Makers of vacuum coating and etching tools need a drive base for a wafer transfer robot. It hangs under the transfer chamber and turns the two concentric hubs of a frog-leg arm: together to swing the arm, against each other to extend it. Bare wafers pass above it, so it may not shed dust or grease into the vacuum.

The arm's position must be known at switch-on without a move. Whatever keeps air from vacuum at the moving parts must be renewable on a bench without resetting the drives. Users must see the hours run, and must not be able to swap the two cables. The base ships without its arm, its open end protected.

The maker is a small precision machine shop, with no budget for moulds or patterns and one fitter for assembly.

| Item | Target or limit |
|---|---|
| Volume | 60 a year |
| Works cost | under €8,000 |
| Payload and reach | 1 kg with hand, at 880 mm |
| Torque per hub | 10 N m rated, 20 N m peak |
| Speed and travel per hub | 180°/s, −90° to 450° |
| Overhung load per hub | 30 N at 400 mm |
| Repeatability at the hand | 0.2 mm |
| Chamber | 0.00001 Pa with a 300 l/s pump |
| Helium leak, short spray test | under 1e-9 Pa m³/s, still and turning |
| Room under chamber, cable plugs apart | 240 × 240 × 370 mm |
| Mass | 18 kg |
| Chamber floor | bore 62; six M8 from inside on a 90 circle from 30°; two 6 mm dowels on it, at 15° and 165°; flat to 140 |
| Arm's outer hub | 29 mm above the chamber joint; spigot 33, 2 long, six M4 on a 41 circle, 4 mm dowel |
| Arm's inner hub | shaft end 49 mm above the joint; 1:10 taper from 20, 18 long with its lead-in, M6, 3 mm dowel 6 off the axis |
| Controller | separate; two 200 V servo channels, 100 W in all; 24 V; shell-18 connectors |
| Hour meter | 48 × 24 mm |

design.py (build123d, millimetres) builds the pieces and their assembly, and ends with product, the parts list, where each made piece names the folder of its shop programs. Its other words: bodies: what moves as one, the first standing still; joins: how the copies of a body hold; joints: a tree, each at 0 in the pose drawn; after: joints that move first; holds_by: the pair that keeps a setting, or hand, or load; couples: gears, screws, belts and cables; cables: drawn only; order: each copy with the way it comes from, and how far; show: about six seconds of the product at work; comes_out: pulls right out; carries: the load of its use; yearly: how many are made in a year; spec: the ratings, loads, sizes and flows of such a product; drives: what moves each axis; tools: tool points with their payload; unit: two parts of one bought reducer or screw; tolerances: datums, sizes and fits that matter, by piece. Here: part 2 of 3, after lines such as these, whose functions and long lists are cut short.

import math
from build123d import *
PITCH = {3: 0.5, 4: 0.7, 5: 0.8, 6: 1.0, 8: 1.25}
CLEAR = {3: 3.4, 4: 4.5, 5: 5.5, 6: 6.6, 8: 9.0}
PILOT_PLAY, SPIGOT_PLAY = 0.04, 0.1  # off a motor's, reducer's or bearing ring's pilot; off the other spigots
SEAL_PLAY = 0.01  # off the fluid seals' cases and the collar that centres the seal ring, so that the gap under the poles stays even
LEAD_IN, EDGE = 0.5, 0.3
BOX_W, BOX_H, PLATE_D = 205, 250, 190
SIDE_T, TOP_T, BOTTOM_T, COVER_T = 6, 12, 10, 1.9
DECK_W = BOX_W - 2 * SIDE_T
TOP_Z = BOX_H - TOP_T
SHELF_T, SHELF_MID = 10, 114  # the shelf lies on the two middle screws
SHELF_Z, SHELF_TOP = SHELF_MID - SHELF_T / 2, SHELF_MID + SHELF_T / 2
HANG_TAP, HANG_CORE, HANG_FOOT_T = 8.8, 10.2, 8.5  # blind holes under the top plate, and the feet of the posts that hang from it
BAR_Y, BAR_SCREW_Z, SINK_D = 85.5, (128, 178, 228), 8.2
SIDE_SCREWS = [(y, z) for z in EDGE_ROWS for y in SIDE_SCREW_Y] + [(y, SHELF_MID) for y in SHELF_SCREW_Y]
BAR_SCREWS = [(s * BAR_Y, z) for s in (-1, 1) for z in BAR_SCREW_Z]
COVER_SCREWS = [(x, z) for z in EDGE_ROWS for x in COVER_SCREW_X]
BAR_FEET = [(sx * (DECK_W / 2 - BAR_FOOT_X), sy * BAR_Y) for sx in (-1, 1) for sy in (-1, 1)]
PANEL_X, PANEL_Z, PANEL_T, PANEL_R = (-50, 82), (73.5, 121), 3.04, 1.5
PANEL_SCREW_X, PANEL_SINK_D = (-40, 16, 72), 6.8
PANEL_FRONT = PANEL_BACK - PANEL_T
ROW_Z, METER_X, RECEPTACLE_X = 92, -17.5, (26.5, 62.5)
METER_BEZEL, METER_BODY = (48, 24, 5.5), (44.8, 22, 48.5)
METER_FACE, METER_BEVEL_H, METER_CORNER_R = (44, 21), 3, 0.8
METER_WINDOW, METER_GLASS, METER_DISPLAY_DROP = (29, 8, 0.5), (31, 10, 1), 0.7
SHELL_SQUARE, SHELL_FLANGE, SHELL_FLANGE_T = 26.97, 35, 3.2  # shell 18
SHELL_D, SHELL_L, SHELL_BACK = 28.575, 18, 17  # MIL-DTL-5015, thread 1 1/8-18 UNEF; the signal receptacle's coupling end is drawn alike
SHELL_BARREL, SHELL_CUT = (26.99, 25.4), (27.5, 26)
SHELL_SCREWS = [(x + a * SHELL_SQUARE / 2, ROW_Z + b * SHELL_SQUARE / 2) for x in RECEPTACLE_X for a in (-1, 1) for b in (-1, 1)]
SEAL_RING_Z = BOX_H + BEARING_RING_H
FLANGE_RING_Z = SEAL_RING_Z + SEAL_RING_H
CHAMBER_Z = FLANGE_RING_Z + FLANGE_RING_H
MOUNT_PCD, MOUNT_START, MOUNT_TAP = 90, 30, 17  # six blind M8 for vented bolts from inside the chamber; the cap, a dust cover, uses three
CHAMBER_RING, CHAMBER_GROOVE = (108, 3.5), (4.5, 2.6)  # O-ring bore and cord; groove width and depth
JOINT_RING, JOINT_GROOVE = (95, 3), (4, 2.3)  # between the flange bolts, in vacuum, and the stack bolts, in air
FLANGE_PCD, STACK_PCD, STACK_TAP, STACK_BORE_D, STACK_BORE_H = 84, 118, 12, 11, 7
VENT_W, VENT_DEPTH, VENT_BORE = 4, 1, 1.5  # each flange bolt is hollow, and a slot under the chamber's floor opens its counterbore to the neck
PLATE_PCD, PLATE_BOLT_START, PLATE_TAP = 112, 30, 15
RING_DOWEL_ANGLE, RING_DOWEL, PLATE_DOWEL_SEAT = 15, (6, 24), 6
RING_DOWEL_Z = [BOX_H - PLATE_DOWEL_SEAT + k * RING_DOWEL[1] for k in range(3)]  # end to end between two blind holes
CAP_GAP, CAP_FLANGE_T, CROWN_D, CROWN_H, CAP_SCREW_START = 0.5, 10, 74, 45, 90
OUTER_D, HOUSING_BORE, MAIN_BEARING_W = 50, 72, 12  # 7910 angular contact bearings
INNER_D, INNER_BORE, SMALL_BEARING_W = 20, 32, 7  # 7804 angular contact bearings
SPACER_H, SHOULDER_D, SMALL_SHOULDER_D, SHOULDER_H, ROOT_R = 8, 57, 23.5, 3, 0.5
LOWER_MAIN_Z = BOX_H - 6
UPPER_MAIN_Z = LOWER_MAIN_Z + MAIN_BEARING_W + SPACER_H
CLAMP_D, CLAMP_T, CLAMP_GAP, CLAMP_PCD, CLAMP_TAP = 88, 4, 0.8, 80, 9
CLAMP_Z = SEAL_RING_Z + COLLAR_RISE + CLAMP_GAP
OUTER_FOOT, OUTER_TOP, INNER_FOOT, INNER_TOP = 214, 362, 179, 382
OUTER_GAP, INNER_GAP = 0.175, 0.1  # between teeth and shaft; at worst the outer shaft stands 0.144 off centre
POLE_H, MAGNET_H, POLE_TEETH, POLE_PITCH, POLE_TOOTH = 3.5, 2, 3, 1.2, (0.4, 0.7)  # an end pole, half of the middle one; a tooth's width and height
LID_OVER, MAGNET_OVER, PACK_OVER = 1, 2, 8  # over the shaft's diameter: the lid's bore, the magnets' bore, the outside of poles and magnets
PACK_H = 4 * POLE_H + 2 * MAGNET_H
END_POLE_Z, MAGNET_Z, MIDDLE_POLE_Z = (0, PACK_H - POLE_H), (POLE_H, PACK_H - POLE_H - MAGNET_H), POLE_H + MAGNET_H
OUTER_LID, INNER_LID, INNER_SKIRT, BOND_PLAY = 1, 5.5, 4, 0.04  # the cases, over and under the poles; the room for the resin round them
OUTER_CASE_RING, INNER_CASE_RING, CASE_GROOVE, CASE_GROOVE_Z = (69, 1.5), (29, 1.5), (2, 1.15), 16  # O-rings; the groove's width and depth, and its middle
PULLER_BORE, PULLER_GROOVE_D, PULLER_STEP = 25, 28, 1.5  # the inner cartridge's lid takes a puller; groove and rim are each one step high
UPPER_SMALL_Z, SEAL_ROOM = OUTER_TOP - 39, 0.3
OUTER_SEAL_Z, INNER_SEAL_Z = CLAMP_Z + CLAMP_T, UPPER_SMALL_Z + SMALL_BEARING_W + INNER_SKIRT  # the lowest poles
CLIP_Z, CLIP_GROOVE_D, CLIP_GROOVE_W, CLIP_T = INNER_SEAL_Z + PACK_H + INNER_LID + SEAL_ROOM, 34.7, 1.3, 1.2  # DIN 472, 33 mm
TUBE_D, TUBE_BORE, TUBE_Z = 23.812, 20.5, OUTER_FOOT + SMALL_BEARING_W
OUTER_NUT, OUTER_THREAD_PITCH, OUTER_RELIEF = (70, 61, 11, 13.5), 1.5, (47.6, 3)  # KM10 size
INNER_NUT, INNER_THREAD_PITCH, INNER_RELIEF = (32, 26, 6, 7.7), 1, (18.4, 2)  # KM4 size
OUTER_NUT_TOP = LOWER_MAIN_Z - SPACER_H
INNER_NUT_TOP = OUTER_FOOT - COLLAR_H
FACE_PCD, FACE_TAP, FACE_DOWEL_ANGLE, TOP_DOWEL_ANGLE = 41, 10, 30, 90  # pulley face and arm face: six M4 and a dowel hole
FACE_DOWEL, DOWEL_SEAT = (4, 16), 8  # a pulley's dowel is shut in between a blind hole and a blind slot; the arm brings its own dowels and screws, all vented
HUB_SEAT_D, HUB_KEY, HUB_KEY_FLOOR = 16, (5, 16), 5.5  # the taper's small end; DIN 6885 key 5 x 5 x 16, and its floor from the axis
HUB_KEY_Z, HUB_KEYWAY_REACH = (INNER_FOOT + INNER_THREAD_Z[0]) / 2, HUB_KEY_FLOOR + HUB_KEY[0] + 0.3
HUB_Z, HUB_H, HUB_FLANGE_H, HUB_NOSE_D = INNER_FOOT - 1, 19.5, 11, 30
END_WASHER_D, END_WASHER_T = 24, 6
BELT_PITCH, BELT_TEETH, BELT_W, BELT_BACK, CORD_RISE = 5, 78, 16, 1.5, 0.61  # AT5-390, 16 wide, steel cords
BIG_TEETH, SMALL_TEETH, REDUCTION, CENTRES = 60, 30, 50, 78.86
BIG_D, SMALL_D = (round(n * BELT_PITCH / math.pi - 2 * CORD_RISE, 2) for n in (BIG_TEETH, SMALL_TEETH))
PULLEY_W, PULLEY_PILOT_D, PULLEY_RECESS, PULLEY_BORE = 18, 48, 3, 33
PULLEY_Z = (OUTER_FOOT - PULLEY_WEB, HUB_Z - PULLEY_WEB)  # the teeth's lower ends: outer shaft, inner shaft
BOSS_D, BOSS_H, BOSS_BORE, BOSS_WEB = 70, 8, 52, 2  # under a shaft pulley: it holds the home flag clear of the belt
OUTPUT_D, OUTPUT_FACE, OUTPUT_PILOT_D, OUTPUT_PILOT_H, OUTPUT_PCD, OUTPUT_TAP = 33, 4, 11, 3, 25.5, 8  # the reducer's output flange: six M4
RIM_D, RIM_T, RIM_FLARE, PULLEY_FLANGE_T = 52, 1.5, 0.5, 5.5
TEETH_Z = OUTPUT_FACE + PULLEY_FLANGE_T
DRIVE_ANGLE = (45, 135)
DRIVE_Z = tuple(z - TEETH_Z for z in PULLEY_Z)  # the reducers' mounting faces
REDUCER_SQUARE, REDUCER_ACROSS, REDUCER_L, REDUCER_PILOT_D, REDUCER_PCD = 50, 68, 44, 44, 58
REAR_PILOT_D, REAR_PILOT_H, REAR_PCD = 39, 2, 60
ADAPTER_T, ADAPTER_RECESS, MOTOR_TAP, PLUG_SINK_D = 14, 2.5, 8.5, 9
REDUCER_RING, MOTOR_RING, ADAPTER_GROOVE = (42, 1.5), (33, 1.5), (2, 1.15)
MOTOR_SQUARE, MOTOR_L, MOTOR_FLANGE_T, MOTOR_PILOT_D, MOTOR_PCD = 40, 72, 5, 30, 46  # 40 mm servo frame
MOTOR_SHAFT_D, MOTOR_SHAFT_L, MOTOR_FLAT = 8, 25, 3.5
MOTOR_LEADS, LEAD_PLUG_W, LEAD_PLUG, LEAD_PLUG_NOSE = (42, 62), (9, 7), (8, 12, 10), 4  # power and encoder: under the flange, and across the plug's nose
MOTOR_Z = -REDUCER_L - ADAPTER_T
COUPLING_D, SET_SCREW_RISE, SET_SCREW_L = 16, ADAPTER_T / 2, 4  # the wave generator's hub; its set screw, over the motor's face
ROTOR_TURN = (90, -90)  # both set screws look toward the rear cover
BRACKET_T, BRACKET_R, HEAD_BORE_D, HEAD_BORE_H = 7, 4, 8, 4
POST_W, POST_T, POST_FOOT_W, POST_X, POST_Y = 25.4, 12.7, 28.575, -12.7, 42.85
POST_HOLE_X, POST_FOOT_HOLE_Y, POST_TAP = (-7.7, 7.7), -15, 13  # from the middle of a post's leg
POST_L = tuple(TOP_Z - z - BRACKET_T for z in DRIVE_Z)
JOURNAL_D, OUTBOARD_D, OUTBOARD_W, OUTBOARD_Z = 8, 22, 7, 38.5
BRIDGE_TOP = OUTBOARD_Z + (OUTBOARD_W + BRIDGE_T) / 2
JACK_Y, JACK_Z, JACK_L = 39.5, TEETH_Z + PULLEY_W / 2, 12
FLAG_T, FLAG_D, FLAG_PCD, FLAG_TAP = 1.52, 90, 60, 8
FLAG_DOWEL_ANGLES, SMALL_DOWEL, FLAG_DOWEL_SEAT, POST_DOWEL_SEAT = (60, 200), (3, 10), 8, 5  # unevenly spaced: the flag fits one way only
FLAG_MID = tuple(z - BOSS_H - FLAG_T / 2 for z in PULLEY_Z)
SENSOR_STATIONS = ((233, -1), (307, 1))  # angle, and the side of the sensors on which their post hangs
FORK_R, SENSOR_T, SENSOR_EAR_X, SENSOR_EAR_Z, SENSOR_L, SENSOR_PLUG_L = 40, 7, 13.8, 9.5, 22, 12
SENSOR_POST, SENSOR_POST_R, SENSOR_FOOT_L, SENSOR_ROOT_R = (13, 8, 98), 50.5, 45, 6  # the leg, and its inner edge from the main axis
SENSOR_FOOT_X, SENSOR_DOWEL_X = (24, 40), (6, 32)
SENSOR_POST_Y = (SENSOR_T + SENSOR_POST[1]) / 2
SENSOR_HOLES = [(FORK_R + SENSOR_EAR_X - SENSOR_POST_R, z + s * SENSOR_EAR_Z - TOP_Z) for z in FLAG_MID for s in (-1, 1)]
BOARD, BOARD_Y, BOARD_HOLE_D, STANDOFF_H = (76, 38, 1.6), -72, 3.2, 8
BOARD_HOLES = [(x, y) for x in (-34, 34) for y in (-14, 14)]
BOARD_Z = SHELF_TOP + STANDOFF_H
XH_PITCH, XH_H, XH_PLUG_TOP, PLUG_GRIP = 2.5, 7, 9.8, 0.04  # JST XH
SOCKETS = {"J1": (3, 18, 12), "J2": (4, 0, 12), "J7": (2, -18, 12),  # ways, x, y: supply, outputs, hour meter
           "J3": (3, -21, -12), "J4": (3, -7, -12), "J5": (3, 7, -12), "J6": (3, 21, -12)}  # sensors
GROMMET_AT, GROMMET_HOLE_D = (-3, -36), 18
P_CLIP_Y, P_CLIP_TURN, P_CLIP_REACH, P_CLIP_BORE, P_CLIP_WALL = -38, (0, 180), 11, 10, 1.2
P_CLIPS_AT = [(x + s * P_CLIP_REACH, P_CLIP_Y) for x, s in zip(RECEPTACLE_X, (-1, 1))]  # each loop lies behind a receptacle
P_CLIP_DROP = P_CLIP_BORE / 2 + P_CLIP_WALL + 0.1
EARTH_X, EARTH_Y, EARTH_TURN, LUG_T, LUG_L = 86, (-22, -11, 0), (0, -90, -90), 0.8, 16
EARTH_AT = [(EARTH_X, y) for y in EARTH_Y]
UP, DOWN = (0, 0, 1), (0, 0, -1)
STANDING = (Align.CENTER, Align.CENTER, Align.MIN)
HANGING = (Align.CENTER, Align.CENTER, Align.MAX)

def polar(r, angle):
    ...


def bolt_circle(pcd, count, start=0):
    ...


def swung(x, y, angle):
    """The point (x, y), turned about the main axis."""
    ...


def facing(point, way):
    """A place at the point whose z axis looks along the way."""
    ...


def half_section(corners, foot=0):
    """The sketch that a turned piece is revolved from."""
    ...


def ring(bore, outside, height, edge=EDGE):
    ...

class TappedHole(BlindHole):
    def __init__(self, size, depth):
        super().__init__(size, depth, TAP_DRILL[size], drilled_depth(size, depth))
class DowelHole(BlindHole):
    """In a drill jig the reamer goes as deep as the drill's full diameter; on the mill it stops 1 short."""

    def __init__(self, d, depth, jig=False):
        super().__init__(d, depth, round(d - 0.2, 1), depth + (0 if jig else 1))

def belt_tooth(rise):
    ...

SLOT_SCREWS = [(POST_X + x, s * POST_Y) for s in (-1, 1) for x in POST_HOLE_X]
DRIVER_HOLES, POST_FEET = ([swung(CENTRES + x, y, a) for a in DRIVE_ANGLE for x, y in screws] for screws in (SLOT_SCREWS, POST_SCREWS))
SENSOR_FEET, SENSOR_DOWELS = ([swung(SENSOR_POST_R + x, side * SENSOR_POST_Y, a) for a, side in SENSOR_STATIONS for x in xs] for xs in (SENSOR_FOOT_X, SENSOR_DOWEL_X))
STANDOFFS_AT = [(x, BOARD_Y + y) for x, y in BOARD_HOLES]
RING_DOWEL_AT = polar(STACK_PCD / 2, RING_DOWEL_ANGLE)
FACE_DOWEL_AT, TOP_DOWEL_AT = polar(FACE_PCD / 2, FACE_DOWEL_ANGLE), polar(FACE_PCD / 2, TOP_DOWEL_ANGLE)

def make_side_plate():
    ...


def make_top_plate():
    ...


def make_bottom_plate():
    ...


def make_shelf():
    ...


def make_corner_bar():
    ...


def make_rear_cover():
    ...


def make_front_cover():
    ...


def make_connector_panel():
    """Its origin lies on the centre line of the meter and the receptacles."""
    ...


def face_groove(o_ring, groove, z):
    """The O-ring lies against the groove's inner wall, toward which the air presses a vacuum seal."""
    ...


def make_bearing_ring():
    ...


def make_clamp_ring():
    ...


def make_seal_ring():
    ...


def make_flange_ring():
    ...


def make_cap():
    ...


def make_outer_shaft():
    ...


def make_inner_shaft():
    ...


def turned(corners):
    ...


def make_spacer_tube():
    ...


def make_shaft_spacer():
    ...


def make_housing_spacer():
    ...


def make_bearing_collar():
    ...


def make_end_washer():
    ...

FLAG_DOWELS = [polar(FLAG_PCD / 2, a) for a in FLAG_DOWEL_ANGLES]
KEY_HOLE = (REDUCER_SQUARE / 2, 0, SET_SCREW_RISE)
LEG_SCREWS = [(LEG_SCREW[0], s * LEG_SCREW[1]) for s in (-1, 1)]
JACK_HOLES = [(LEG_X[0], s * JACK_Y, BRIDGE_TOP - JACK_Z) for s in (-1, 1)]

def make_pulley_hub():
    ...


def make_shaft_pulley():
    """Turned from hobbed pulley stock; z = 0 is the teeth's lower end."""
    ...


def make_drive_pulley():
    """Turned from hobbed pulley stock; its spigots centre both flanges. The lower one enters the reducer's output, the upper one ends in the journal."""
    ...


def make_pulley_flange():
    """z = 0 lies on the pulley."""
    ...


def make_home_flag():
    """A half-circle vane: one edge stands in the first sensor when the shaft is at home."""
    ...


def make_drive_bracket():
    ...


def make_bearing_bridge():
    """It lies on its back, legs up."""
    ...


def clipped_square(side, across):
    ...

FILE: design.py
def make_motor_adapter():
    with BuildPart() as adapter:
        extrude(clipped_square(REDUCER_SQUARE, REDUCER_ACROSS), ADAPTER_T)
        with Locations((0, 0, ADAPTER_T)):
            CounterBoreHole(MOTOR_PILOT_D / 2, REAR_PILOT_D / 2, ADAPTER_RECESS)
        chamfer([e for e in adapter.edges().filter_by(GeomType.CIRCLE) if e.is_closed and e.center().Z in (0, ADAPTER_T)], EDGE)
        revolve(face_groove(REDUCER_RING, ADAPTER_GROOVE, ADAPTER_T), Axis.Z, mode=Mode.SUBTRACT)
        revolve(face_groove(MOTOR_RING, ADAPTER_GROOVE, ADAPTER_GROOVE[1]), Axis.Z, mode=Mode.SUBTRACT)
        with Locations(*[facing(p, DOWN) for p in bolt_circle(MOTOR_PCD, 4, 45)]):
            TappedHole(4, MOTOR_TAP)
        with PolarLocations(REAR_PCD / 2, 4, 45):
            Hole(CLEAR[3] / 2)
        with Locations(facing(KEY_HOLE, (1, 0, 0))):  # the key's way to the set screw, M4 for its plug
            CounterSinkHole(4 / 2, PLUG_SINK_D / 2, REDUCER_SQUARE / 2, counter_sink_angle=90)
    return adapter.part


def drive_post(length):
    """z = 0 is the face that the bracket slides on; the foot, at the top, points to -y."""
    with BuildPart() as post:
        Box(POST_W, POST_T, length, align=STANDING)
        with Locations((0, POST_T / 2, length)):
            Box(POST_W, POST_FOOT_W, HANG_FOOT_T, align=(Align.CENTER, Align.MAX, Align.MAX))
        with Locations(*[(x, POST_FOOT_HOLE_Y) for x in POST_HOLE_X]):
            Hole(CLEAR[5] / 2)
        with Locations(*[facing((x, 0, 0), DOWN) for x in POST_HOLE_X]):
            TappedHole(5, POST_TAP)
    return post.part


def make_short_post():
    return drive_post(POST_L[0])


def make_long_post():
    return drive_post(POST_L[1])


def make_sensor_post():
    """It lies flat; its foot's face is y = 0, and its leg runs to -y."""
    width, t, length = SENSOR_POST
    with BuildPart() as post:
        with BuildSketch() as plan:
            Rectangle(width, length, align=(Align.MIN, Align.MAX))
            Rectangle(SENSOR_FOOT_L, HANG_FOOT_T, align=(Align.MIN, Align.MAX))
            fillet(plan.vertices().sort_by_distance((width, -HANG_FOOT_T))[0], SENSOR_ROOT_R)
        extrude(amount=t)
        with Locations(*SENSOR_HOLES):
            Hole(3 / 2)  # M3
        with Locations(*[facing((x, 0, t / 2), (0, 1, 0)) for x in SENSOR_FOOT_X]):
            Hole(CLEAR[4] / 2)
        with Locations(*[facing((x, 0, t / 2), (0, 1, 0)) for x in SENSOR_DOWEL_X]):
            DowelHole(SMALL_DOWEL[0], POST_DOWEL_SEAT, jig=True)
    return post.part


def make_terminal_board():
    with BuildPart() as board:
        Box(*BOARD, align=STANDING)
        with Locations(*BOARD_HOLES):
            Hole(BOARD_HOLE_D / 2)
    return board.part


# ================================================================ bought parts
SOCKET_HEAD = {3: (5.5, 2.5), 4: (7, 3), 5: (8.5, 4), 6: (10, 5), 8: (13, 6)}  # ISO 4762: head, key
CAPTIVE_WASHERS = {3: (6, 0.5, 5.5, 0.7), 4: (8, 0.8, 7, 1), 5: (10, 1, 8.8, 1.3)}  # plain: outside, thickness; spring: the same


def washer_stack(d):
    return CAPTIVE_WASHERS[d][1] + CAPTIVE_WASHERS[d][3]


def shank(d, length, washers=False):
    """The outline of a screw from its tip up to the head, with its captive washers; and the height of the head's underside."""
    rise = washer_stack(d) if washers else 0
    corners = [(0, rise - length), (d, rise - length, min(0.12 * d, 0.6)), (d, 0)]
    if washers:
        plain_d, plain_t, spring_d, _ = CAPTIVE_WASHERS[d]
        corners += [(plain_d, 0), (plain_d, plain_t, 0.15), (spring_d - 0.6, plain_t), (spring_d, plain_t + 0.2), (spring_d, rise - 0.2), (spring_d - 0.8, rise)]
    return corners, rise


def cross_recess(size):
    with BuildSketch() as cross:
        Rectangle(size, size / 4.5)
        Rectangle(size / 4.5, size)
    return cross.sketch


def make_socket_screw(d, length, washers=False, knurls=0, vent=0):
    head, key = SOCKET_HEAD[d]
    corners, rise = shank(d, length, washers)
    with BuildPart() as screw:
        revolve(half_section([*corners, (head, rise), (head, rise + d, d / 10), (0, rise + d)]), Axis.Z)
        with BuildSketch(Plane.XY.offset(rise + d)):
            RegularPolygon(key / 2, 6, major_radius=False)
        extrude(amount=-0.55 * d, mode=Mode.SUBTRACT)
        if knurls:
            with BuildSketch(Plane.XY.offset(rise + 0.1 * d)):
                with PolarLocations(head / 2, knurls, 180 / knurls):
                    Rectangle(d / 25, d / 25, rotation=45)
            extrude(amount=0.7 * d, mode=Mode.SUBTRACT)
        if vent:
            Hole(vent / 2)
    return screw.part


def make_pan_screw(length, washers=False):
    """ISO 7045, M3."""
    corners, rise = shank(3, length, washers)
    with BuildPart() as screw:
        revolve(half_section([*corners, (5.6, rise), (5.6, rise + 2.4), (0, rise + 2.4)]), Axis.Z)
        fillet(screw.edges().sort_by(Axis.Z)[-1], 1.3)
        extrude(Pos(0, 0, rise + 2.4) * cross_recess(3), -1.5, mode=Mode.SUBTRACT)
    return screw.part


def make_countersunk_screw(d, length, head, cross):
    with BuildPart() as screw:
        revolve(half_section([(0, -length), (d, -length, d / 10), (d, (d - head) / 2), (head, 0), (0, 0)]), Axis.Z)
        if cross:
            extrude(cross_recess(d + 0.4), -1.6, mode=Mode.SUBTRACT)
        else:
            with BuildSketch():
                RegularPolygon(d / 3, 6, major_radius=False)
            extrude(amount=-1.3, mode=Mode.SUBTRACT)
    return screw.part


def make_set_screw(d, length):
    with BuildPart() as screw:
        revolve(half_section([(0, -length), (d, -length, d / 6), (d, 0, d / 10), (0, 0)]), Axis.Z)
        with BuildSketch():
            RegularPolygon(d / 4, 6, major_radius=False)
        extrude(amount=-length / 2, mode=Mode.SUBTRACT)
    return screw.part


def make_dowel(d, length):
    return turned([(0, 0), (d, 0, d / 10), (d, length, d / 10), (0, length)])


def make_key(size, length):
    """It lies along z; x = 0 is its underside."""
    with BuildPart() as key:
        with BuildSketch(Plane.YZ):
            SlotOverall(length, size, rotation=90)
        extrude(amount=size)
    return key.part


def make_o_ring(bore, cord):
    with BuildPart() as o_ring:
        Torus((bore + cord) / 2, cord / 2)
    return o_ring.part


def make_inner_race(bore, land, width):
    with BuildPart() as race:
        revolve(half_section([(land, 0), (land, width), (bore, width, width / 20), (bore, 0, width / 20)]), Axis.Z)
        with Locations((0, 0, width / 2)):
            Torus((land + width / 3) / 2, width / 4, mode=Mode.SUBTRACT)
    return race.part


def make_outer_race(land, outside, width):
    """The outer ring, with the room of the balls and shields."""
    face = (land + 3 * outside) / 4 - 1
    with BuildPart() as race:
        revolve(half_section([(outside, 0, EDGE), (outside, width, EDGE), (face, width), (face, width - EDGE),
                              (land + 0.2, width - EDGE), (land + 0.2, EDGE), (face, EDGE), (face, 0)]), Axis.Z)
        with Locations((0, 0, width / 2)):
            Torus((land + width / 3) / 2, width / 4 - 0.02)
    return race.part


def make_seal_case(shaft, bore, lid, skirt=0, puller=False):
    """Its maker bonds poles and magnets into it with epoxy resin, vacuum tight. z = 0 lies under the lowest pole; the lid looks toward the chamber."""
    outside, inside, top = bore - SEAL_PLAY, shaft + PACK_OVER + BOND_PLAY, PACK_H + lid
    with BuildPart() as case:
        revolve(half_section([(outside, -skirt, LEAD_IN), (outside, top, EDGE), (shaft + LID_OVER, top), (shaft + LID_OVER, PACK_H), (inside, PACK_H), (inside, -skirt)]), Axis.Z)
        with BuildSketch(Plane.XY.offset(CASE_GROOVE_Z)):
            Circle(bore / 2)
            Circle(bore / 2 - CASE_GROOVE[1], mode=Mode.SUBTRACT)
        extrude(amount=CASE_GROOVE[0] / 2, both=True, mode=Mode.SUBTRACT)
        if puller:
            for d, z in ((PULLER_BORE, top), (PULLER_GROOVE_D, top - PULLER_STEP)):
                with Locations((0, 0, z)):
                    Cylinder(d / 2, PULLER_STEP, align=HANGING, mode=Mode.SUBTRACT)
    return case.part


def make_seal_pole(shaft, gap, magnets):
    """It has a row of teeth for each magnet that it touches. The ring of fluid that bridges the gap at each tooth is left out"""
    tips, (width, height) = shaft / 2 + gap, POLE_TOOTH
    with BuildPart() as pole:
        with BuildSketch(Plane.XZ):
            with Locations((tips + height, 0)):
                Rectangle((shaft + PACK_OVER) / 2 - tips - height, magnets * POLE_H, align=(Align.MIN, Align.MIN))
            with Locations((tips + height / 2, magnets * POLE_H / 2)), GridLocations(0, POLE_PITCH, 1, magnets * POLE_TEETH):
                Rectangle(height, width)
        revolve(axis=Axis.Z)
    return pole.part


def make_seal_magnet(shaft):
    """Magnetised along the axis."""
    return turned(ring(shaft + MAGNET_OVER, shaft + PACK_OVER, MAGNET_H, 0.1))


def make_circlip():
    with BuildPart() as clip:
        with BuildSketch():
            Circle(CLIP_GROOVE_D / 2)
            with Locations((0.6, 0)):
                Circle(14.7, mode=Mode.SUBTRACT)
            with Locations(polar(14, 22), polar(14, -22)):
                Circle(2.4)
                Circle(1.1, mode=Mode.SUBTRACT)
            Rectangle(CLIP_GROOVE_D, 5, align=(Align.MIN, Align.CENTER), mode=Mode.SUBTRACT)
        extrude(amount=CLIP_T)
    return clip.part


def make_locknut(d, outside, face, h, full_h):
    """It hangs from its bearing face; the friction ring is crimped into a rim on its back."""
    with BuildPart() as nut:
        revolve(half_section([(face, -full_h, LEAD_IN), (face, -h), (outside, -h, LEAD_IN), (outside, -h / 4), (face, 0), (d, 0), (d, -full_h)]), Axis.Z)
        with PolarLocations(outside / 2, 4):
            Box(4, outside / 10 + 1, h, align=HANGING, mode=Mode.SUBTRACT)
    return nut.part


def belt_runs(rise):
    """The belt's line at a height over the pulleys' tips; the shaft is at the origin, the drive on +x."""
    big, small = BIG_D / 2 + rise, SMALL_D / 2 + rise
    angle = math.degrees(math.acos((big - small) / CENTRES))
    a, b = Vector(polar(big, angle)), Vector(polar(small, angle)) + Vector(CENTRES, 0)
    a2, b2 = Vector(a.X, -a.Y), Vector(b.X, -b.Y)
    return [Edge.make_three_point_arc(b2, (CENTRES + small, 0), b), Edge.make_line(b, a), Edge.make_three_point_arc(a, (-big, 0), a2), Edge.make_line(a2, b2)]


def make_belt():
    cords = Wire(belt_runs(CORD_RISE))
    first = cords.param_at_point((CENTRES + SMALL_D / 2 + CORD_RISE, 0, 0))
    steps = [(first + k / BELT_TEETH) % 1 for k in range(BELT_TEETH)]
    places = [Location(cords @ t + Vector(UP).cross(cords % t) * CORD_RISE, math.degrees(math.atan2(-(cords % t).X, (cords % t).Y))) for t in steps]
    tooth = belt_tooth(0.2)
    with BuildPart() as belt:
        with BuildSketch():
            add(Face(Wire(belt_runs(BELT_BACK))))
            add(Face(Wire(belt_runs(0))), mode=Mode.SUBTRACT)
            with Locations(*places):
                add(tooth)
        extrude(amount=BELT_W, dir=UP)
    return belt.part


def make_reducer_case():
    """Size 14 strain wave reducer; z = 0 is its mounting face."""
    end = -REDUCER_L - REAR_PILOT_H
    outside = [(REAR_PILOT_D - PILOT_PLAY, end, EDGE), (REAR_PILOT_D - PILOT_PLAY, -REDUCER_L), (48, -REDUCER_L), (48, 0), (REDUCER_PILOT_D - PILOT_PLAY, 0), (REDUCER_PILOT_D - PILOT_PLAY, 3, EDGE)]
    inside = [(OUTPUT_D + 0.1, 3), (OUTPUT_D + 0.1, -5), (38.1, -5), (38.1, -13), (28.1, -13), (28.1, -17), (35.3, -17), (35.3, -43), (22, -43), (22, end)]
    with BuildPart() as case:
        extrude(clipped_square(REDUCER_SQUARE, REDUCER_ACROSS), -10)
        extrude(Pos(0, 0, -REDUCER_L) * clipped_square(REDUCER_SQUARE, REDUCER_ACROSS), 8)
        revolve(half_section([(0, end), *outside, (0, 3)]), Axis.Z)
        revolve(half_section([(0, 3), *inside, (0, end)]), Axis.Z, mode=Mode.SUBTRACT)
        with PolarLocations(REDUCER_PCD / 2, 4, 45):
            Cylinder(4 / 2, 10, align=HANGING, mode=Mode.SUBTRACT)
        with Locations((0, 0, -REDUCER_L)), PolarLocations(REAR_PCD / 2, 4, 45):
            Cylinder(3 / 2, 8, align=STANDING, mode=Mode.SUBTRACT)
    return case.part


def make_reducer_output():
    """Flexspline, bearing collar and output flange."""
    floor = OUTPUT_FACE - OUTPUT_PILOT_H
    corners = [(0, -21), (34.1, -21), (34.1, -42), (35.2, -42), (35.2, -18), (28, -18), (28, -12.95), (38, -12.95), (38, -5.05), (OUTPUT_D, -5.05),
               (OUTPUT_D, OUTPUT_FACE, EDGE), (OUTPUT_PILOT_D, OUTPUT_FACE, EDGE), (OUTPUT_PILOT_D, floor), (0, floor)]
    with BuildPart() as output:
        revolve(half_section(corners), Axis.Z)
        with Locations((0, 0, OUTPUT_FACE)), PolarLocations(OUTPUT_PCD / 2, 6):
            TappedHole(4, OUTPUT_TAP)
    return output.part


def flatted_shaft():
    with BuildSketch() as plan:
        Circle(MOTOR_SHAFT_D / 2)
        with Locations((MOTOR_FLAT, 0)):
            Rectangle(MOTOR_SHAFT_D, MOTOR_SHAFT_D, align=(Align.MIN, Align.CENTER), mode=Mode.SUBTRACT)
    return plan.sketch


def make_wave_generator():
    """Its coupling hub has a set screw, which bears on the flat of the motor's shaft."""
    end = MOTOR_Z + ADAPTER_RECESS + EDGE
    with BuildPart() as generator:
        revolve(half_section([(MOTOR_SHAFT_D, end, EDGE), (COUPLING_D, end, EDGE), (COUPLING_D, -42), (34, -42), (34, -35), (MOTOR_SHAFT_D, -35)]), Axis.Z)
        with BuildSketch(Plane.YZ):
            with Locations((0, MOTOR_Z + SET_SCREW_RISE)):
                Circle(3 / 2)  # M3
        extrude(amount=COUPLING_D, mode=Mode.SUBTRACT)
    return generator.part


def lead_plug_plan(width, grip=0):
    with BuildSketch() as plan:
        Rectangle(width + grip, 5 + grip)
        with Locations((0, 2.5)):
            Rectangle(2, 2)  # the rib that keys it
    return plan.sketch


def make_lead_plug(width):
    """x = 0 is the motor's side."""
    with BuildPart() as plug:
        Box(*LEAD_PLUG, align=(Align.MAX, Align.CENTER, Align.CENTER))
        extrude(Plane.YZ * lead_plug_plan(width, PLUG_GRIP), LEAD_PLUG_NOSE)
    return plug.part


def make_motor_case():
    """Stator and encoder; z = 0 is the flange's face."""
    with BuildPart() as motor:
        extrude(clipped_square(MOTOR_SQUARE, 53), -MOTOR_FLANGE_T)
        with BuildSketch():
            Rectangle(MOTOR_SQUARE, MOTOR_SQUARE)
            Rectangle(38, 38, rotation=45, mode=Mode.INTERSECT)
        extrude(amount=-50)
        Cylinder(19, MOTOR_L, align=HANGING)  # encoder
        fillet(motor.edges().sort_by(Axis.Z)[0], 2)
        Cylinder((MOTOR_PILOT_D - PILOT_PLAY) / 2, 2.5, align=STANDING)
        for z, width in zip(MOTOR_LEADS, LEAD_PLUG_W):  # the sockets
            with Locations((-MOTOR_SQUARE / 2, 0, -z)):
                Box(*LEAD_PLUG, align=(Align.MIN, Align.CENTER, Align.CENTER))
            extrude(Plane.YZ.offset(-MOTOR_SQUARE / 2) * Pos(0, -z) * lead_plug_plan(width), LEAD_PLUG_NOSE, mode=Mode.SUBTRACT)
        revolve(half_section([(0, 2.5), (8.1, 2.5), (8.1, -10), (18.1, -10), (18.1, -42), (8.1, -42), (8.1, -62), (0, -62)]), Axis.Z, mode=Mode.SUBTRACT)
        with PolarLocations(MOTOR_PCD / 2, 4, 45):
            Cylinder(4.3 / 2, MOTOR_FLANGE_T, align=HANGING, mode=Mode.SUBTRACT)
    return motor.part


def make_motor_rotor():
    with BuildPart() as rotor:
        revolve(half_section([(0, -61), (MOTOR_SHAFT_D, -61), (MOTOR_SHAFT_D, -41.95), (18, -41.95), (18, -10.05), (MOTOR_SHAFT_D, -10.05), (MOTOR_SHAFT_D, 3), (0, 3)]), Axis.Z)
        extrude(flatted_shaft(), MOTOR_SHAFT_L)
    return rotor.part

def make_sensor():
    """Slotted optical sensor; the fork's tip is at x = 0."""
    with BuildPart() as sensor:
        with BuildSketch(Plane.XZ):
            Rectangle(SENSOR_L, 13.4, align=(Align.MIN, Align.CENTER))
            Rectangle(9, 5, align=(Align.MIN, Align.CENTER), mode=Mode.SUBTRACT)
            with Locations((SENSOR_EAR_X, 0)):
                SlotCenterToCenter(2 * SENSOR_EAR_Z, 6.4, rotation=90)
                with GridLocations(0, 2 * SENSOR_EAR_Z, 1, 2):
                    Circle(3.2 / 2, mode=Mode.SUBTRACT)
        extrude(amount=SENSOR_T / 2, both=True)
        with Locations((SENSOR_L, 0, 0)):
            Box(4, 4, 11, align=(Align.MAX, Align.CENTER, Align.CENTER), mode=Mode.SUBTRACT)
    return sensor.part


def make_sensor_plug():
    with BuildPart() as plug:
        Box(SENSOR_PLUG_L, 5.8, 13, align=(Align.MIN, Align.CENTER, Align.CENTER))
        Box(4, 4 + PLUG_GRIP, 11, align=(Align.MAX, Align.CENTER, Align.CENTER))
    return plug.part


def xh_plug_plan(ways, grip=0):
    with BuildSketch() as plan:
        Rectangle(XH_PITCH * (ways - 1) + 3.2 + grip, 4.1 + grip)
        with Locations((0, -2.05)):
            Rectangle(1.5, 1.7)  # the rib that keys it
    return plan.sketch


def make_xh_socket(ways):
    with BuildPart() as socket:
        Box(XH_PITCH * (ways - 1) + 4.9, 5.8, XH_H, align=STANDING)
        extrude(Pos(0, 0, 2) * xh_plug_plan(ways), XH_H, mode=Mode.SUBTRACT)
    return socket.part


def make_xh_plug(ways):
    with BuildPart() as plug:
        extrude(Pos(0, 0, 2) * xh_plug_plan(ways, PLUG_GRIP), XH_PLUG_TOP - 2)
        with Locations((0, 0, XH_PLUG_TOP)):
            Box(XH_PITCH * (ways - 1) + 4.8, 4.1, 1, align=HANGING)
    return plug.part


def make_standoff():
    with BuildPart() as standoff:
        with BuildSketch():
            RegularPolygon(5.5 / 2, 6, major_radius=False)
        extrude(amount=STANDOFF_H)
        Cylinder(3 / 2, 6, align=HANGING)
        with Locations((0, 0, STANDOFF_H)):
            Hole(3 / 2, 6)
    return standoff.part


def make_grommet():
    return turned([(24, -2, 1), (24, 0), (GROMMET_HOLE_D, 0), (GROMMET_HOLE_D, SHELF_T), (24, SHELF_T), (24, SHELF_T + 2, 1), (14, SHELF_T + 2, 1), (14, -2, 1)])


def make_cable_clip():
    """A P-clip that hangs from z = 0, its screw hole at the origin."""
    with BuildPart() as clip:
        with BuildSketch(Plane.XZ):
            with Locations((-5, 0)):
                Rectangle(P_CLIP_REACH + 5, 2 * P_CLIP_WALL, align=(Align.MIN, Align.MAX))
            with Locations((P_CLIP_REACH, -P_CLIP_DROP)):
                Circle(P_CLIP_BORE / 2 + P_CLIP_WALL)
                Circle(P_CLIP_BORE / 2, mode=Mode.SUBTRACT)
        extrude(amount=5, both=True)
        Hole(4.3 / 2)
    return clip.part


def make_earth_lug():
    """It hangs from z = 0, its barrel toward -y."""
    with BuildPart() as lug:
        with BuildSketch():
            Circle(4)
            Rectangle(4, LUG_L - 6, align=(Align.CENTER, Align.MAX))
            Circle(4.3 / 2, mode=Mode.SUBTRACT)
        extrude(amount=-LUG_T)
        with Locations((0, -LUG_L, -2)):
            Box(4, 7, 4, align=(Align.CENTER, Align.MIN, Align.CENTER))
    return lug.part


def make_hour_meter():
    """z = 0 is the panel's face."""
    with BuildPart() as meter:
        for size, z in ((METER_BEZEL[:2], 0), (METER_BEZEL[:2], METER_BEZEL[2] - METER_BEVEL_H), (METER_FACE, METER_BEZEL[2])):
            with BuildSketch(Plane.XY.offset(z)):
                RectangleRounded(*size, METER_CORNER_R)
        loft(ruled=True)
        Box(*METER_BODY, align=HANGING)
        with Locations((0, -METER_DISPLAY_DROP, METER_BEZEL[2])):
            Box(*METER_WINDOW, align=HANGING, mode=Mode.SUBTRACT)
            with Locations((0, 0, -METER_WINDOW[2])):
                Box(*METER_GLASS, align=HANGING, mode=Mode.SUBTRACT)
    return meter.part


def make_meter_display():
    with BuildPart() as glass:
        Box(*METER_GLASS, align=HANGING)
    return glass.part


def make_meter_clip():
    with BuildPart() as clip:
        with BuildSketch():
            RectangleRounded(METER_BODY[0] + 4, METER_BODY[1] + 7, 2)
            Rectangle(*METER_BODY[:2], mode=Mode.SUBTRACT)
        extrude(amount=-10)
    return clip.part


# The two inserts differ, so that the power cable won't go onto the signal receptacle. A pin is (x, y, diameter, tip)
SIGNAL_ROWS, SIGNAL_PITCH, POWER_PCD, PIN_TIP, EARTH_LEAD = (2, 5, 6, 5, 6, 5, 2), 3.3, 14, 15, 1.5
SIGNAL_PINS = [((k - (n - 1) / 2) * SIGNAL_PITCH, (row - 3) * polar(SIGNAL_PITCH, 60)[1], 1, PIN_TIP) for row, n in enumerate(SIGNAL_ROWS) for k in range(n)]
POWER_PINS = [(0, 0, 2.4, PIN_TIP + EARTH_LEAD), *[(*p, 1.6, PIN_TIP) for p in bolt_circle(POWER_PCD, 7, 90)]]  # the earth pin makes first and breaks last


def make_receptacle(pins, barrel):
    """Shell 18; z = 0 is the panel's face. The crimped ends of the contacts lie inside the rear grommet."""
    lead, top = 25.4 / 18, SHELL_FLANGE_T + SHELL_L
    crests = [SHELL_FLANGE_T + 2 + k * lead for k in range(10)]  # a plain band is left at the mouth
    thread = [p for z in crests for p in ((SHELL_D - 1.4, z - 0.55), (SHELL_D, z - 0.1), (SHELL_D, z + 0.1), (SHELL_D - 1.4, z + 0.55))]
    with BuildPart() as shell:
        with BuildSketch():
            RectangleRounded(SHELL_FLANGE, SHELL_FLANGE, 3.5)
            with GridLocations(SHELL_SQUARE, SHELL_SQUARE, 2, 2):
                Circle(3.2 / 2, mode=Mode.SUBTRACT)
        extrude(amount=SHELL_FLANGE_T)
        revolve(half_section([(0, -SHELL_BACK), (23, -SHELL_BACK, LEAD_IN), (23, -12), (barrel, -12, LEAD_IN), (barrel, 0), (SHELL_D - 1.4, 0), *thread, (SHELL_D - 1.4, top, EDGE), (24.4, top, EDGE), (24.4, 5), (0, 5)]), Axis.Z)
        with Locations((0, 11.7, 5)):
            Box(2, 1.6, SHELL_L - 4, align=STANDING)  # key
        for x, y, d, tip in pins:
            with Locations((x, y)):
                Cylinder(d / 2, tip, align=STANDING)
    return shell.part


# ================================================================ assembly
if __name__ == "__main__":
    def level(z):
        return Pos(0, 0, z)

    def from_above(points, z):
        return [Pos(*p, z) for p in points]

    def from_below(points, z):
        return [Pos(*p, z) * Rot(180, 0, 0) for p in points]

    def wall(angle, distance):
        """A place on an upright face of the box, x along it, y up and z outward; the front is at angle 0."""
        return Rot(0, 0, angle) * Pos(0, -distance, 0) * Rot(90, 0, 0)

    SIDES, ENDS = (-90, 90), (0, 180)  # the right side and the rear repeat the left side and the front
    drives = [Rot(0, 0, a) * Pos(CENTRES, 0, z) for a, z in zip(DRIVE_ANGLE, DRIVE_Z)]
    rotors = [drive * Rot(0, 0, turn) for drive, turn in zip(drives, ROTOR_TURN)]
    panel_face = wall(0, -PANEL_FRONT)
    meter_at = panel_face * Pos(METER_X, ROW_Z)
    sensors = [(Rot(0, 0, a) * Pos(FORK_R, 0, z), side) for a, side in SENSOR_STATIONS for z in FLAG_MID]

    flags = [level(z - BOSS_H) for z in PULLEY_Z]
    earth_places = [Pos(*p, SHELF_Z) * Rot(0, 0, a) for p, a in zip(EARTH_AT, EARTH_TURN)]
    post_places = [Pos(POST_X, s * POST_Y, BRACKET_T) * Rot(0, 0, 90 - s * 90) for s in (-1, 1)]

    def on_board(ways):
        return [Pos(x, BOARD_Y + y, BOARD_Z + BOARD[2]) for n, x, y in SOCKETS.values() if n == ways]

    side_plate, corner_bar, sensor_post = make_side_plate(), make_corner_bar(), make_sensor_post()
    shaft_spacer, shaft_pulley, home_flag = make_shaft_spacer(), make_shaft_pulley(), make_home_flag()
    drive_bracket, motor_adapter, long_post, short_post = make_drive_bracket(), make_motor_adapter(), make_long_post(), make_short_post()
    drive_pulley, pulley_flange, bearing_bridge, belt = make_drive_pulley(), make_pulley_flange(), make_bearing_bridge(), make_belt()
    reducer_case, reducer_output, wave_generator = make_reducer_case(), make_reducer_output(), make_wave_generator()
    motor_case, motor_rotor = make_motor_case(), make_motor_rotor()
    main_inner, main_outer = make_inner_race(OUTER_D, 57.5, MAIN_BEARING_W), make_outer_race(57.5, HOUSING_BORE, MAIN_BEARING_W)
    small_inner, small_outer = make_inner_race(INNER_D, 23.8, SMALL_BEARING_W), make_outer_race(23.8, INNER_BORE, SMALL_BEARING_W)
    outer_pole, inner_pole = make_seal_pole(OUTER_D, OUTER_GAP, 1), make_seal_pole(INNER_D, INNER_GAP, 1)
    outer_magnet, inner_magnet = make_seal_magnet(OUTER_D), make_seal_magnet(INNER_D)
    outboard_inner, outboard_outer = make_inner_race(JOURNAL_D, 12.5, OUTBOARD_W), make_outer_race(12.5, OUTBOARD_D, OUTBOARD_W)
    reducer_o_ring, motor_o_ring, earth_lug = make_o_ring(*REDUCER_RING), make_o_ring(*MOTOR_RING), make_earth_lug()
    ring_dowel, pulley_dowel, small_dowel = make_dowel(*RING_DOWEL), make_dowel(*FACE_DOWEL), make_dowel(*SMALL_DOWEL)
    sensor, sensor_plug, standoff, cable_clip = make_sensor(), make_sensor_plug(), make_standoff(), make_cable_clip()
    xh_socket, xh_plug = {n: make_xh_socket(n) for n in (2, 3, 4)}, {n: make_xh_plug(n) for n in (2, 3, 4)}
    side_screw, slot_screw = make_socket_screw(4, 16, washers=True), make_socket_screw(5, 20, washers=True)
    shell_screw, clip_screw = make_socket_screw(3, 8, washers=True), make_socket_screw(4, 10, washers=True)
    cover_screw, sensor_screw, board_screw = make_pan_screw(10, washers=True), make_pan_screw(16, washers=True), make_pan_screw(6)
    bar_screw, panel_screw = make_countersunk_screw(4, 12, 8, cross=True), make_countersunk_screw(3, 10, 6.72, cross=False)
    cap_screw, stack_bolt, plate_bolt = make_socket_screw(8, 25, knurls=40), make_socket_screw(6, 35), make_socket_screw(6, 25)
    flange_bolt, grease_plug = make_socket_screw(6, 30, vent=VENT_BORE), make_countersunk_screw(4, 8, 8.96, cross=False)
    flange_screw, pulley_screw, foot_screw, sensor_foot_screw, motor_screw = (make_socket_screw(4, n) for n in (35, 25, 20, 16, 12))
    adapter_screw, clamp_screw, flag_screw = (make_socket_screw(3, n) for n in (20, 12, 8))
    post_screw, set_screw, jack_screw = make_socket_screw(5, 16), make_set_screw(3, SET_SCREW_L), make_set_screw(4, JACK_L)
    motor_plug, encoder_plug = (make_lead_plug(width) for width in LEAD_PLUG_W)

    assembly = Compound(children=[
        level(0) * make_bottom_plate(),  # Bottom plate-1
        level(TOP_Z) * make_top_plate(),  # Top plate-1
        level(SHELF_Z) * make_shelf(),  # Shelf-1
        *[wall(a, DECK_W / 2) * side_plate for a in SIDES],  # Side plate
        *[Rot(0, 0, a) * Pos(-DECK_W / 2, s * BAR_Y, SHELF_TOP) * corner_bar for a in ENDS for s in (-1, 1)],  # Corner bar
        wall(0, PLATE_D / 2) * make_front_cover(),  # Front cover-1
        wall(180, PLATE_D / 2) * make_rear_cover(),  # Rear cover-1
        *[wall(a, BOX_W / 2) * Pos(*p) * side_screw for a in SIDES for p in SIDE_SCREWS],  # Side screw
        *[wall(a, BOX_W / 2 - 0.1) * Pos(*p) * bar_screw for a in SIDES for p in BAR_SCREWS],  # Bar screw
        *[wall(a, PLATE_D / 2 + COVER_T) * Pos(*p) * cover_screw for a in ENDS for p in COVER_SCREWS],  # Cover screw
        *[place * foot_screw for place in from_below(BAR_FEET, SHELF_Z)],  # Foot screw

        panel_face * Pos(0, ROW_Z, -PANEL_T) * make_connector_panel(),  # Connector panel-1
        *[panel_face * Pos(x, SHELF_MID, -0.04) * panel_screw for x in PANEL_SCREW_X],  # Panel screw
        meter_at * make_hour_meter(),  # Hour meter-1
        meter_at * Pos(0, -METER_DISPLAY_DROP, METER_BEZEL[2] - METER_WINDOW[2]) * make_meter_display(),  # Meter display-1
        meter_at * level(-PANEL_T) * make_meter_clip(),  # Meter clip-1
        panel_face * Pos(RECEPTACLE_X[0], ROW_Z) * make_receptacle(SIGNAL_PINS, SHELL_BARREL[0]),  # Signal receptacle-1
        panel_face * Pos(RECEPTACLE_X[1], ROW_Z) * make_receptacle(POWER_PINS, SHELL_BARREL[1]),  # Power receptacle-1
        *[panel_face * Pos(*p, SHELL_FLANGE_T) * shell_screw for p in SHELL_SCREWS],  # Receptacle screw

        level(BOX_H) * make_bearing_ring(),  # Bearing ring-1
        level(CLAMP_Z) * make_clamp_ring(),  # Clamp ring-1
        *[place * clamp_screw for place in from_above(bolt_circle(CLAMP_PCD, 6), CLAMP_Z + CLAMP_T)],  # Clamp screw
        level(SEAL_RING_Z) * make_seal_ring(),  # Seal ring-1
        level(FLANGE_RING_Z) * make_flange_ring(),  # Flange ring-1
        *[Pos(*RING_DOWEL_AT, z) * ring_dowel for z in RING_DOWEL_Z],  # Ring dowel
        *[place * stack_bolt for place in from_above(bolt_circle(STACK_PCD, 6), FLANGE_RING_Z - STACK_BORE_H)],  # Stack bolt
        *[place * flange_bolt for place in from_above(bolt_circle(FLANGE_PCD, 6), CHAMBER_Z - STACK_BORE_H)],  # Flange bolt
        *[place * plate_bolt for place in from_below(bolt_circle(PLATE_PCD, 6, PLATE_BOLT_START), TOP_Z)],  # Plate bolt
        level(FLANGE_RING_Z - JOINT_GROOVE[1] / 2) * make_o_ring(*JOINT_RING),  # Joint O-ring-1
        level(CHAMBER_Z + (CAP_GAP - CHAMBER_GROOVE[1]) / 2) * make_o_ring(*CHAMBER_RING),  # Chamber O-ring-1
        level(CHAMBER_Z) * make_cap(),  # Cap-1
        *[place * cap_screw for place in from_above(bolt_circle(MOUNT_PCD, 3, CAP_SCREW_START), CHAMBER_Z + CAP_GAP + CAP_FLANGE_T)],  # Cap screw

        level(OUTER_FOOT) * make_outer_shaft(),  # Outer shaft-1
        *[level(z) * main_inner for z in (UPPER_MAIN_Z, LOWER_MAIN_Z)],  # Main bearing inner ring
        *[level(z) * main_outer for z in (UPPER_MAIN_Z, LOWER_MAIN_Z)],  # Main bearing outer ring
        *[level(z - SPACER_H) * shaft_spacer for z in (UPPER_MAIN_Z, LOWER_MAIN_Z)],  # Shaft spacer
        level(UPPER_MAIN_Z - SPACER_H) * make_housing_spacer(),  # Housing spacer-1
        level(OUTER_NUT_TOP) * make_locknut(OUTER_D, *OUTER_NUT),  # Outer locknut-1
        level(OUTER_SEAL_Z) * make_seal_case(OUTER_D, HOUSING_BORE, OUTER_LID),  # Outer seal case-1
        *[level(OUTER_SEAL_Z + z) * outer_pole for z in END_POLE_Z],  # Outer seal end pole
        level(OUTER_SEAL_Z + MIDDLE_POLE_Z) * make_seal_pole(OUTER_D, OUTER_GAP, 2),  # Outer seal middle pole-1
        *[level(OUTER_SEAL_Z + z) * outer_magnet for z in MAGNET_Z],  # Outer seal magnet
        level(OUTER_SEAL_Z + CASE_GROOVE_Z) * make_o_ring(*OUTER_CASE_RING),  # Outer seal O-ring-1

        level(INNER_FOOT) * make_inner_shaft(),  # Inner shaft-1
        *[level(z) * small_inner for z in (UPPER_SMALL_Z, OUTER_FOOT)],  # Small bearing inner ring
        *[level(z) * small_outer for z in (UPPER_SMALL_Z, OUTER_FOOT)],  # Small bearing outer ring
        level(TUBE_Z) * make_spacer_tube(),  # Spacer tube-1
        level(INNER_NUT_TOP) * make_bearing_collar(),  # Bearing collar-1
        level(INNER_NUT_TOP) * make_locknut(INNER_D, *INNER_NUT),  # Inner locknut-1
        level(INNER_SEAL_Z) * make_seal_case(INNER_D, INNER_BORE, INNER_LID, INNER_SKIRT, puller=True),  # Inner seal case-1
        *[level(INNER_SEAL_Z + z) * inner_pole for z in END_POLE_Z],  # Inner seal end pole
        level(INNER_SEAL_Z + MIDDLE_POLE_Z) * make_seal_pole(INNER_D, INNER_GAP, 2),  # Inner seal middle pole-1
        *[level(INNER_SEAL_Z + z) * inner_magnet for z in MAGNET_Z],  # Inner seal magnet
        level(INNER_SEAL_Z + CASE_GROOVE_Z) * make_o_ring(*INNER_CASE_RING),  # Inner seal O-ring-1
        level(CLIP_Z) * make_circlip(),  # Circlip-1
        *[Pos(*FACE_DOWEL_AT, z + DOWEL_SEAT - FACE_DOWEL[1]) * pulley_dowel for z in (OUTER_FOOT, HUB_Z)],  # Pulley dowel

        Pos(HUB_KEY_FLOOR, 0, HUB_KEY_Z) * make_key(*HUB_KEY),  # Hub key-1
        level(HUB_Z) * make_pulley_hub(),  # Pulley hub-1
        level(HUB_Z - END_WASHER_T) * make_end_washer(),  # End washer-1
        level(HUB_Z - END_WASHER_T) * Rot(180, 0, 0) * make_socket_screw(6, 16),  # End screw-1
        *[level(z) * shaft_pulley for z in PULLEY_Z],  # Shaft pulley
        *[place * pulley_screw for z in PULLEY_Z for place in from_below(bolt_circle(FACE_PCD, 6), z - BOSS_WEB)],  # Pulley screw
        *[flag * level(-FLAG_T) * home_flag for flag in flags],  # Home flag
        *[flag * place * small_dowel for flag in flags for place in from_below(FLAG_DOWELS, FLAG_DOWEL_SEAT)],  # Flag dowel
        *[flag * place * flag_screw for flag in flags for place in from_below(bolt_circle(FLAG_PCD, 3), -FLAG_T)],  # Flag screw
        *[Rot(0, 0, a) * level(z + (PULLEY_W - BELT_W) / 2) * belt for a, z in zip(DRIVE_ANGLE, PULLEY_Z)],  # Belt

        *[drive * drive_bracket for drive in drives],  # Drive bracket
        *[drive * reducer_case for drive in drives],  # Reducer case
        *[drive * reducer_output for drive in drives],  # Reducer output
        *[rotor * wave_generator for rotor in rotors],  # Wave generator
        *[rotor * level(MOTOR_Z) * motor_adapter for rotor in rotors],  # Motor adapter
        *[drive * level(-REDUCER_L - ADAPTER_GROOVE[1] / 2) * reducer_o_ring for drive in drives],  # Reducer O-ring
        *[drive * level(MOTOR_Z + ADAPTER_GROOVE[1] / 2) * motor_o_ring for drive in drives],  # Motor O-ring
        *[rotor * level(MOTOR_Z) * facing(KEY_HOLE, (1, 0, 0)) * level(-0.02) * grease_plug for rotor in rotors],  # Grease plug
        *[drive * level(MOTOR_Z) * motor_case for drive in drives],  # Motor
        *[rotor * level(MOTOR_Z) * motor_rotor for rotor in rotors],  # Motor rotor
        *[rotor * facing((MOTOR_FLAT + SET_SCREW_L, 0, MOTOR_Z + SET_SCREW_RISE), (1, 0, 0)) * set_screw for rotor in rotors],  # Set screw
        *[drive * Pos(-MOTOR_SQUARE / 2, 0, MOTOR_Z - MOTOR_LEADS[0]) * motor_plug for drive in drives],  # Motor plug
        *[drive * Pos(-MOTOR_SQUARE / 2, 0, MOTOR_Z - MOTOR_LEADS[1]) * encoder_plug for drive in drives],  # Encoder plug
        *[drive * level(TEETH_Z) * drive_pulley for drive in drives],  # Drive pulley
        *[drive * place * pulley_flange for drive in drives for place in (level(TEETH_Z) * Rot(180, 0, 0), level(TEETH_Z + PULLEY_W))],  # Pulley flange
        *[drive * place * flange_screw for drive in drives for place in from_above(bolt_circle(OUTPUT_PCD, 6), TEETH_Z + PULLEY_W + PULLEY_FLANGE_T)],  # Flange screw
        *[drive * level(OUTBOARD_Z) * outboard_inner for drive in drives],  # Outboard bearing inner ring
        *[drive * level(OUTBOARD_Z) * outboard_outer for drive in drives],  # Outboard bearing outer ring
        *[drive * level(BRIDGE_TOP) * Rot(180, 0, 0) * bearing_bridge for drive in drives],  # Bearing bridge
        *[drive * place * post_screw for drive in drives for place in from_below(LEG_SCREWS, 0)],  # Bridge screw
        *[drive * place * motor_screw for drive in drives for place in from_above(bolt_circle(REDUCER_PCD, 4, 45), BRACKET_T - HEAD_BORE_H)],  # Reducer screw
        *[drive * place * adapter_screw for drive in drives for place in from_below(bolt_circle(REAR_PCD, 4, 45), MOTOR_Z)],  # Adapter screw
        *[drive * place * motor_screw for drive in drives for place in from_below(bolt_circle(MOTOR_PCD, 4, 45), MOTOR_Z - MOTOR_FLANGE_T)],  # Motor screw
        *[drives[0] * place * short_post for place in post_places],  # Short post
        *[drives[1] * place * long_post for place in post_places],  # Long post
        *[place * post_screw for place in from_below(POST_FEET, TOP_Z - HANG_FOOT_T)],  # Post screw
        *[drive * place * slot_screw for drive in drives for place in from_below(SLOT_SCREWS, 0)],  # Slot screw
        *[drive * facing((POST_X + POST_W / 2 + JACK_L, y, JACK_Z), (1, 0, 0)) * jack_screw for drive in drives for _, y, _ in JACK_HOLES],  # Jack screw

        *[Rot(0, 0, a) * Pos(SENSOR_POST_R, side * SENSOR_POST_Y + SENSOR_POST[1] / 2, TOP_Z) * Rot(90, 0, 0) * sensor_post for a, side in SENSOR_STATIONS],  # Sensor post
        *[place * small_dowel for place in from_above(SENSOR_DOWELS, TOP_Z - POST_DOWEL_SEAT)],  # Post dowel
        *[place * sensor_foot_screw for place in from_below(SENSOR_FEET, TOP_Z - HANG_FOOT_T)],  # Sensor foot screw
        *[place * sensor for place, _ in sensors],  # Sensor
        *[place * Pos(SENSOR_L, 0, 0) * sensor_plug for place, _ in sensors],  # Sensor plug
        *[place * facing((SENSOR_EAR_X, -side * SENSOR_T / 2, s * SENSOR_EAR_Z), (0, -side, 0)) * sensor_screw for place, side in sensors for s in (-1, 1)],  # Sensor screw
        *[place * standoff for place in from_above(STANDOFFS_AT, SHELF_TOP)],  # Standoff
        Pos(0, BOARD_Y, BOARD_Z) * make_terminal_board(),  # Terminal board-1
        *[place * board_screw for place in from_above(STANDOFFS_AT, BOARD_Z + BOARD[2])],  # Board screw
        *[place * xh_socket[2] for place in on_board(2)],  # Two-way socket
        *[place * xh_socket[3] for place in on_board(3)],  # Three-way socket
        *[place * xh_socket[4] for place in on_board(4)],  # Four-way socket
        *[place * xh_plug[2] for place in on_board(2)],  # Two-way plug
        *[place * xh_plug[3] for place in on_board(3)],  # Three-way plug
        *[place * xh_plug[4] for place in on_board(4)],  # Four-way plug
        Pos(*GROMMET_AT, SHELF_Z) * make_grommet(),  # Grommet-1
        *[Pos(*p, SHELF_Z) * Rot(0, 0, a) * cable_clip for p, a in zip(P_CLIPS_AT, P_CLIP_TURN)],  # Cable clip
        *[place * clip_screw for place in from_below(P_CLIPS_AT, SHELF_Z - 2 * P_CLIP_WALL)],  # Clip screw
        earth_places[0] * earth_lug,  # Earth lug-1
        *[place * earth_lug for place in earth_places[1:]],  # Motor earth lug
        *[place * clip_screw for place in from_below(EARTH_AT, SHELF_Z - LUG_T)],  # Earth screw
    ])


# ================================================================ product
ALUMINIUM, SHEET, STAINLESS, SHAFT_STEEL = "aluminium 6061-T6", "aluminium 5052-H32", "stainless steel 304", "stainless steel 420"


def made(name, material=ALUMINIUM, finish="aluminium", **more):
    return {name: {"folder": name.lower().replace(" ", "_"), "material": material, "finish": finish, **more}}


def bought(name, material, finish, grams=None, **more):
    return {"bought": name, "material": material, "finish": finish, **({"grams": grams} if grams else {}), **more}


def thread(male, d, start, end, pitch=None):
    return {"male": male, "d": d, "pitch": pitch or PITCH[d], "from": list(start), "to": list(end)}


def standard(name):
    return {"bought": name, "finish": "stainless steel"}


def sems(head, d, length):
    return bought(f"{head} screw M{d}x{length} with captive spring and plain washers, A2", STAINLESS, "stainless steel",
                  threads=[thread(True, d, (0, 0, 0), (0, 0, washer_stack(d) - length))])


def copies(name, first, last=None):
    return [f"{name}-{k}" for k in range(first, (last or first) + 1)]


def share(name, k, count):
    """The k-th set of that many copies, counted from 1."""
    return copies(name, (k - 1) * count + 1, k * count)


def put(names, way=None, travel=40):
    names = [names] if isinstance(names, str) else names
    return {"put": names, **({"from": list(way), "travel": travel} if way else {})}


def spindle(name, on, at=(0, 0), z=BOX_H, **more):
    return {"name": name, "type": "hinge", "on": on, "moves": name, "at": [*at, z], "axis": list(UP), **more}

def drive_steps(k):
    """A drive is finished on the bench, with its belt caught between the flanges, under the bridge."""
    outward, rearward = ((*polar(1, DRIVE_ANGLE[k - 1] + turn), 0) for turn in (0, ROTOR_TURN[k - 1]))
    lower_flange, upper_flange = share("Pulley flange", k, 2)
    return [put(f"Drive bracket-{k}"), put([f"Reducer case-{k}", f"Reducer output-{k}", f"Wave generator-{k}"], DOWN),
            put(share("Reducer screw", k, 4), UP), put(f"@adapter {k}", DOWN), put(share("Adapter screw", k, 4), DOWN),
            put([f"Motor-{k}", f"Motor rotor-{k}"], DOWN), put(share("Motor screw", k, 4), DOWN, 90), put(f"Set screw-{k}", rearward), put(f"Grease plug-{k}", rearward),
            put(lower_flange, UP), put(f"Drive pulley-{k}", UP), put(f"Belt-{k}", UP), put(upper_flange, UP), put(share("Flange screw", k, 6), UP, 50),
            put(bearing("Outboard", k), UP), put(f"Bearing bridge-{k}", UP, 50), put(share("Bridge screw", k, 2), DOWN), put(share("Jack screw", k, 2), outward)]


def pulley_set(k):
    return [f"Shaft pulley-{k}", f"Home flag-{k}", *share("Pulley screw", k, 6), *share("Flag dowel", k, 2), *share("Flag screw", k, 3)]


def pulley_steps(k):
    return [put(f"Shaft pulley-{k}"), put(share("Flag dowel", k, 2), DOWN), put(f"Home flag-{k}", DOWN), put(share("Flag screw", k, 3), DOWN)]


def sensor_steps(k):
    angle, side = SENSOR_STATIONS[k - 1]
    outward, across = (*polar(1, angle), 0), (*swung(0, -side, angle), 0)
    return [put(share("Sensor", k, 2), outward), put(share("Sensor screw", k, 4), across, 20), put(share("Sensor plug", k, 2), outward, 15)]


def bearing(size, k):
    return [f"{size} bearing inner ring-{k}", f"{size} bearing outer ring-{k}"]


def seal_parts(side, shaft, bore, height, magnet_grams, hold):
    name = (f"magnetic fluid vacuum seal cartridge {shaft} x {bore} x {height:g}, 12 stages, N42SH magnets, charged with PFPE fluid of 35 mT, "
            f"holds {hold}, helium leak under 1e-10 Pa m3/s")
    return {f"{side} seal case": bought(name, ALUMINIUM, "nickel"), f"{side} seal magnet": bought(name, "NdFeB N42SH", "nickel", magnet_grams),
            **{f"{side} seal {place} pole": bought(name, "stainless steel 430", "stainless steel") for place in ("end", "middle")}}


def cartridge(side):
    return [f"{side} seal case-1", *copies(f"{side} seal end pole", 1, 2), f"{side} seal middle pole-1", *copies(f"{side} seal magnet", 1, 2)]


def close_fits(face, *rounds):
    """A round is (diameter, z, fit). The face and the first round are the datums, and the others run true to them."""
    first, *others = [{"at": [d / 2, 0, z], "size": fit} for d, z, fit in rounds]
    return {"general": "ISO 2768-mK", "datums": [list(face), first["at"]], "features": [first, *[{**other, "position": 0.02, "ra": 0.8} for other in others]]}


def cap_screws(angle):
    return {f"cap screw {k}": angle for k in (1, 2, 3)}
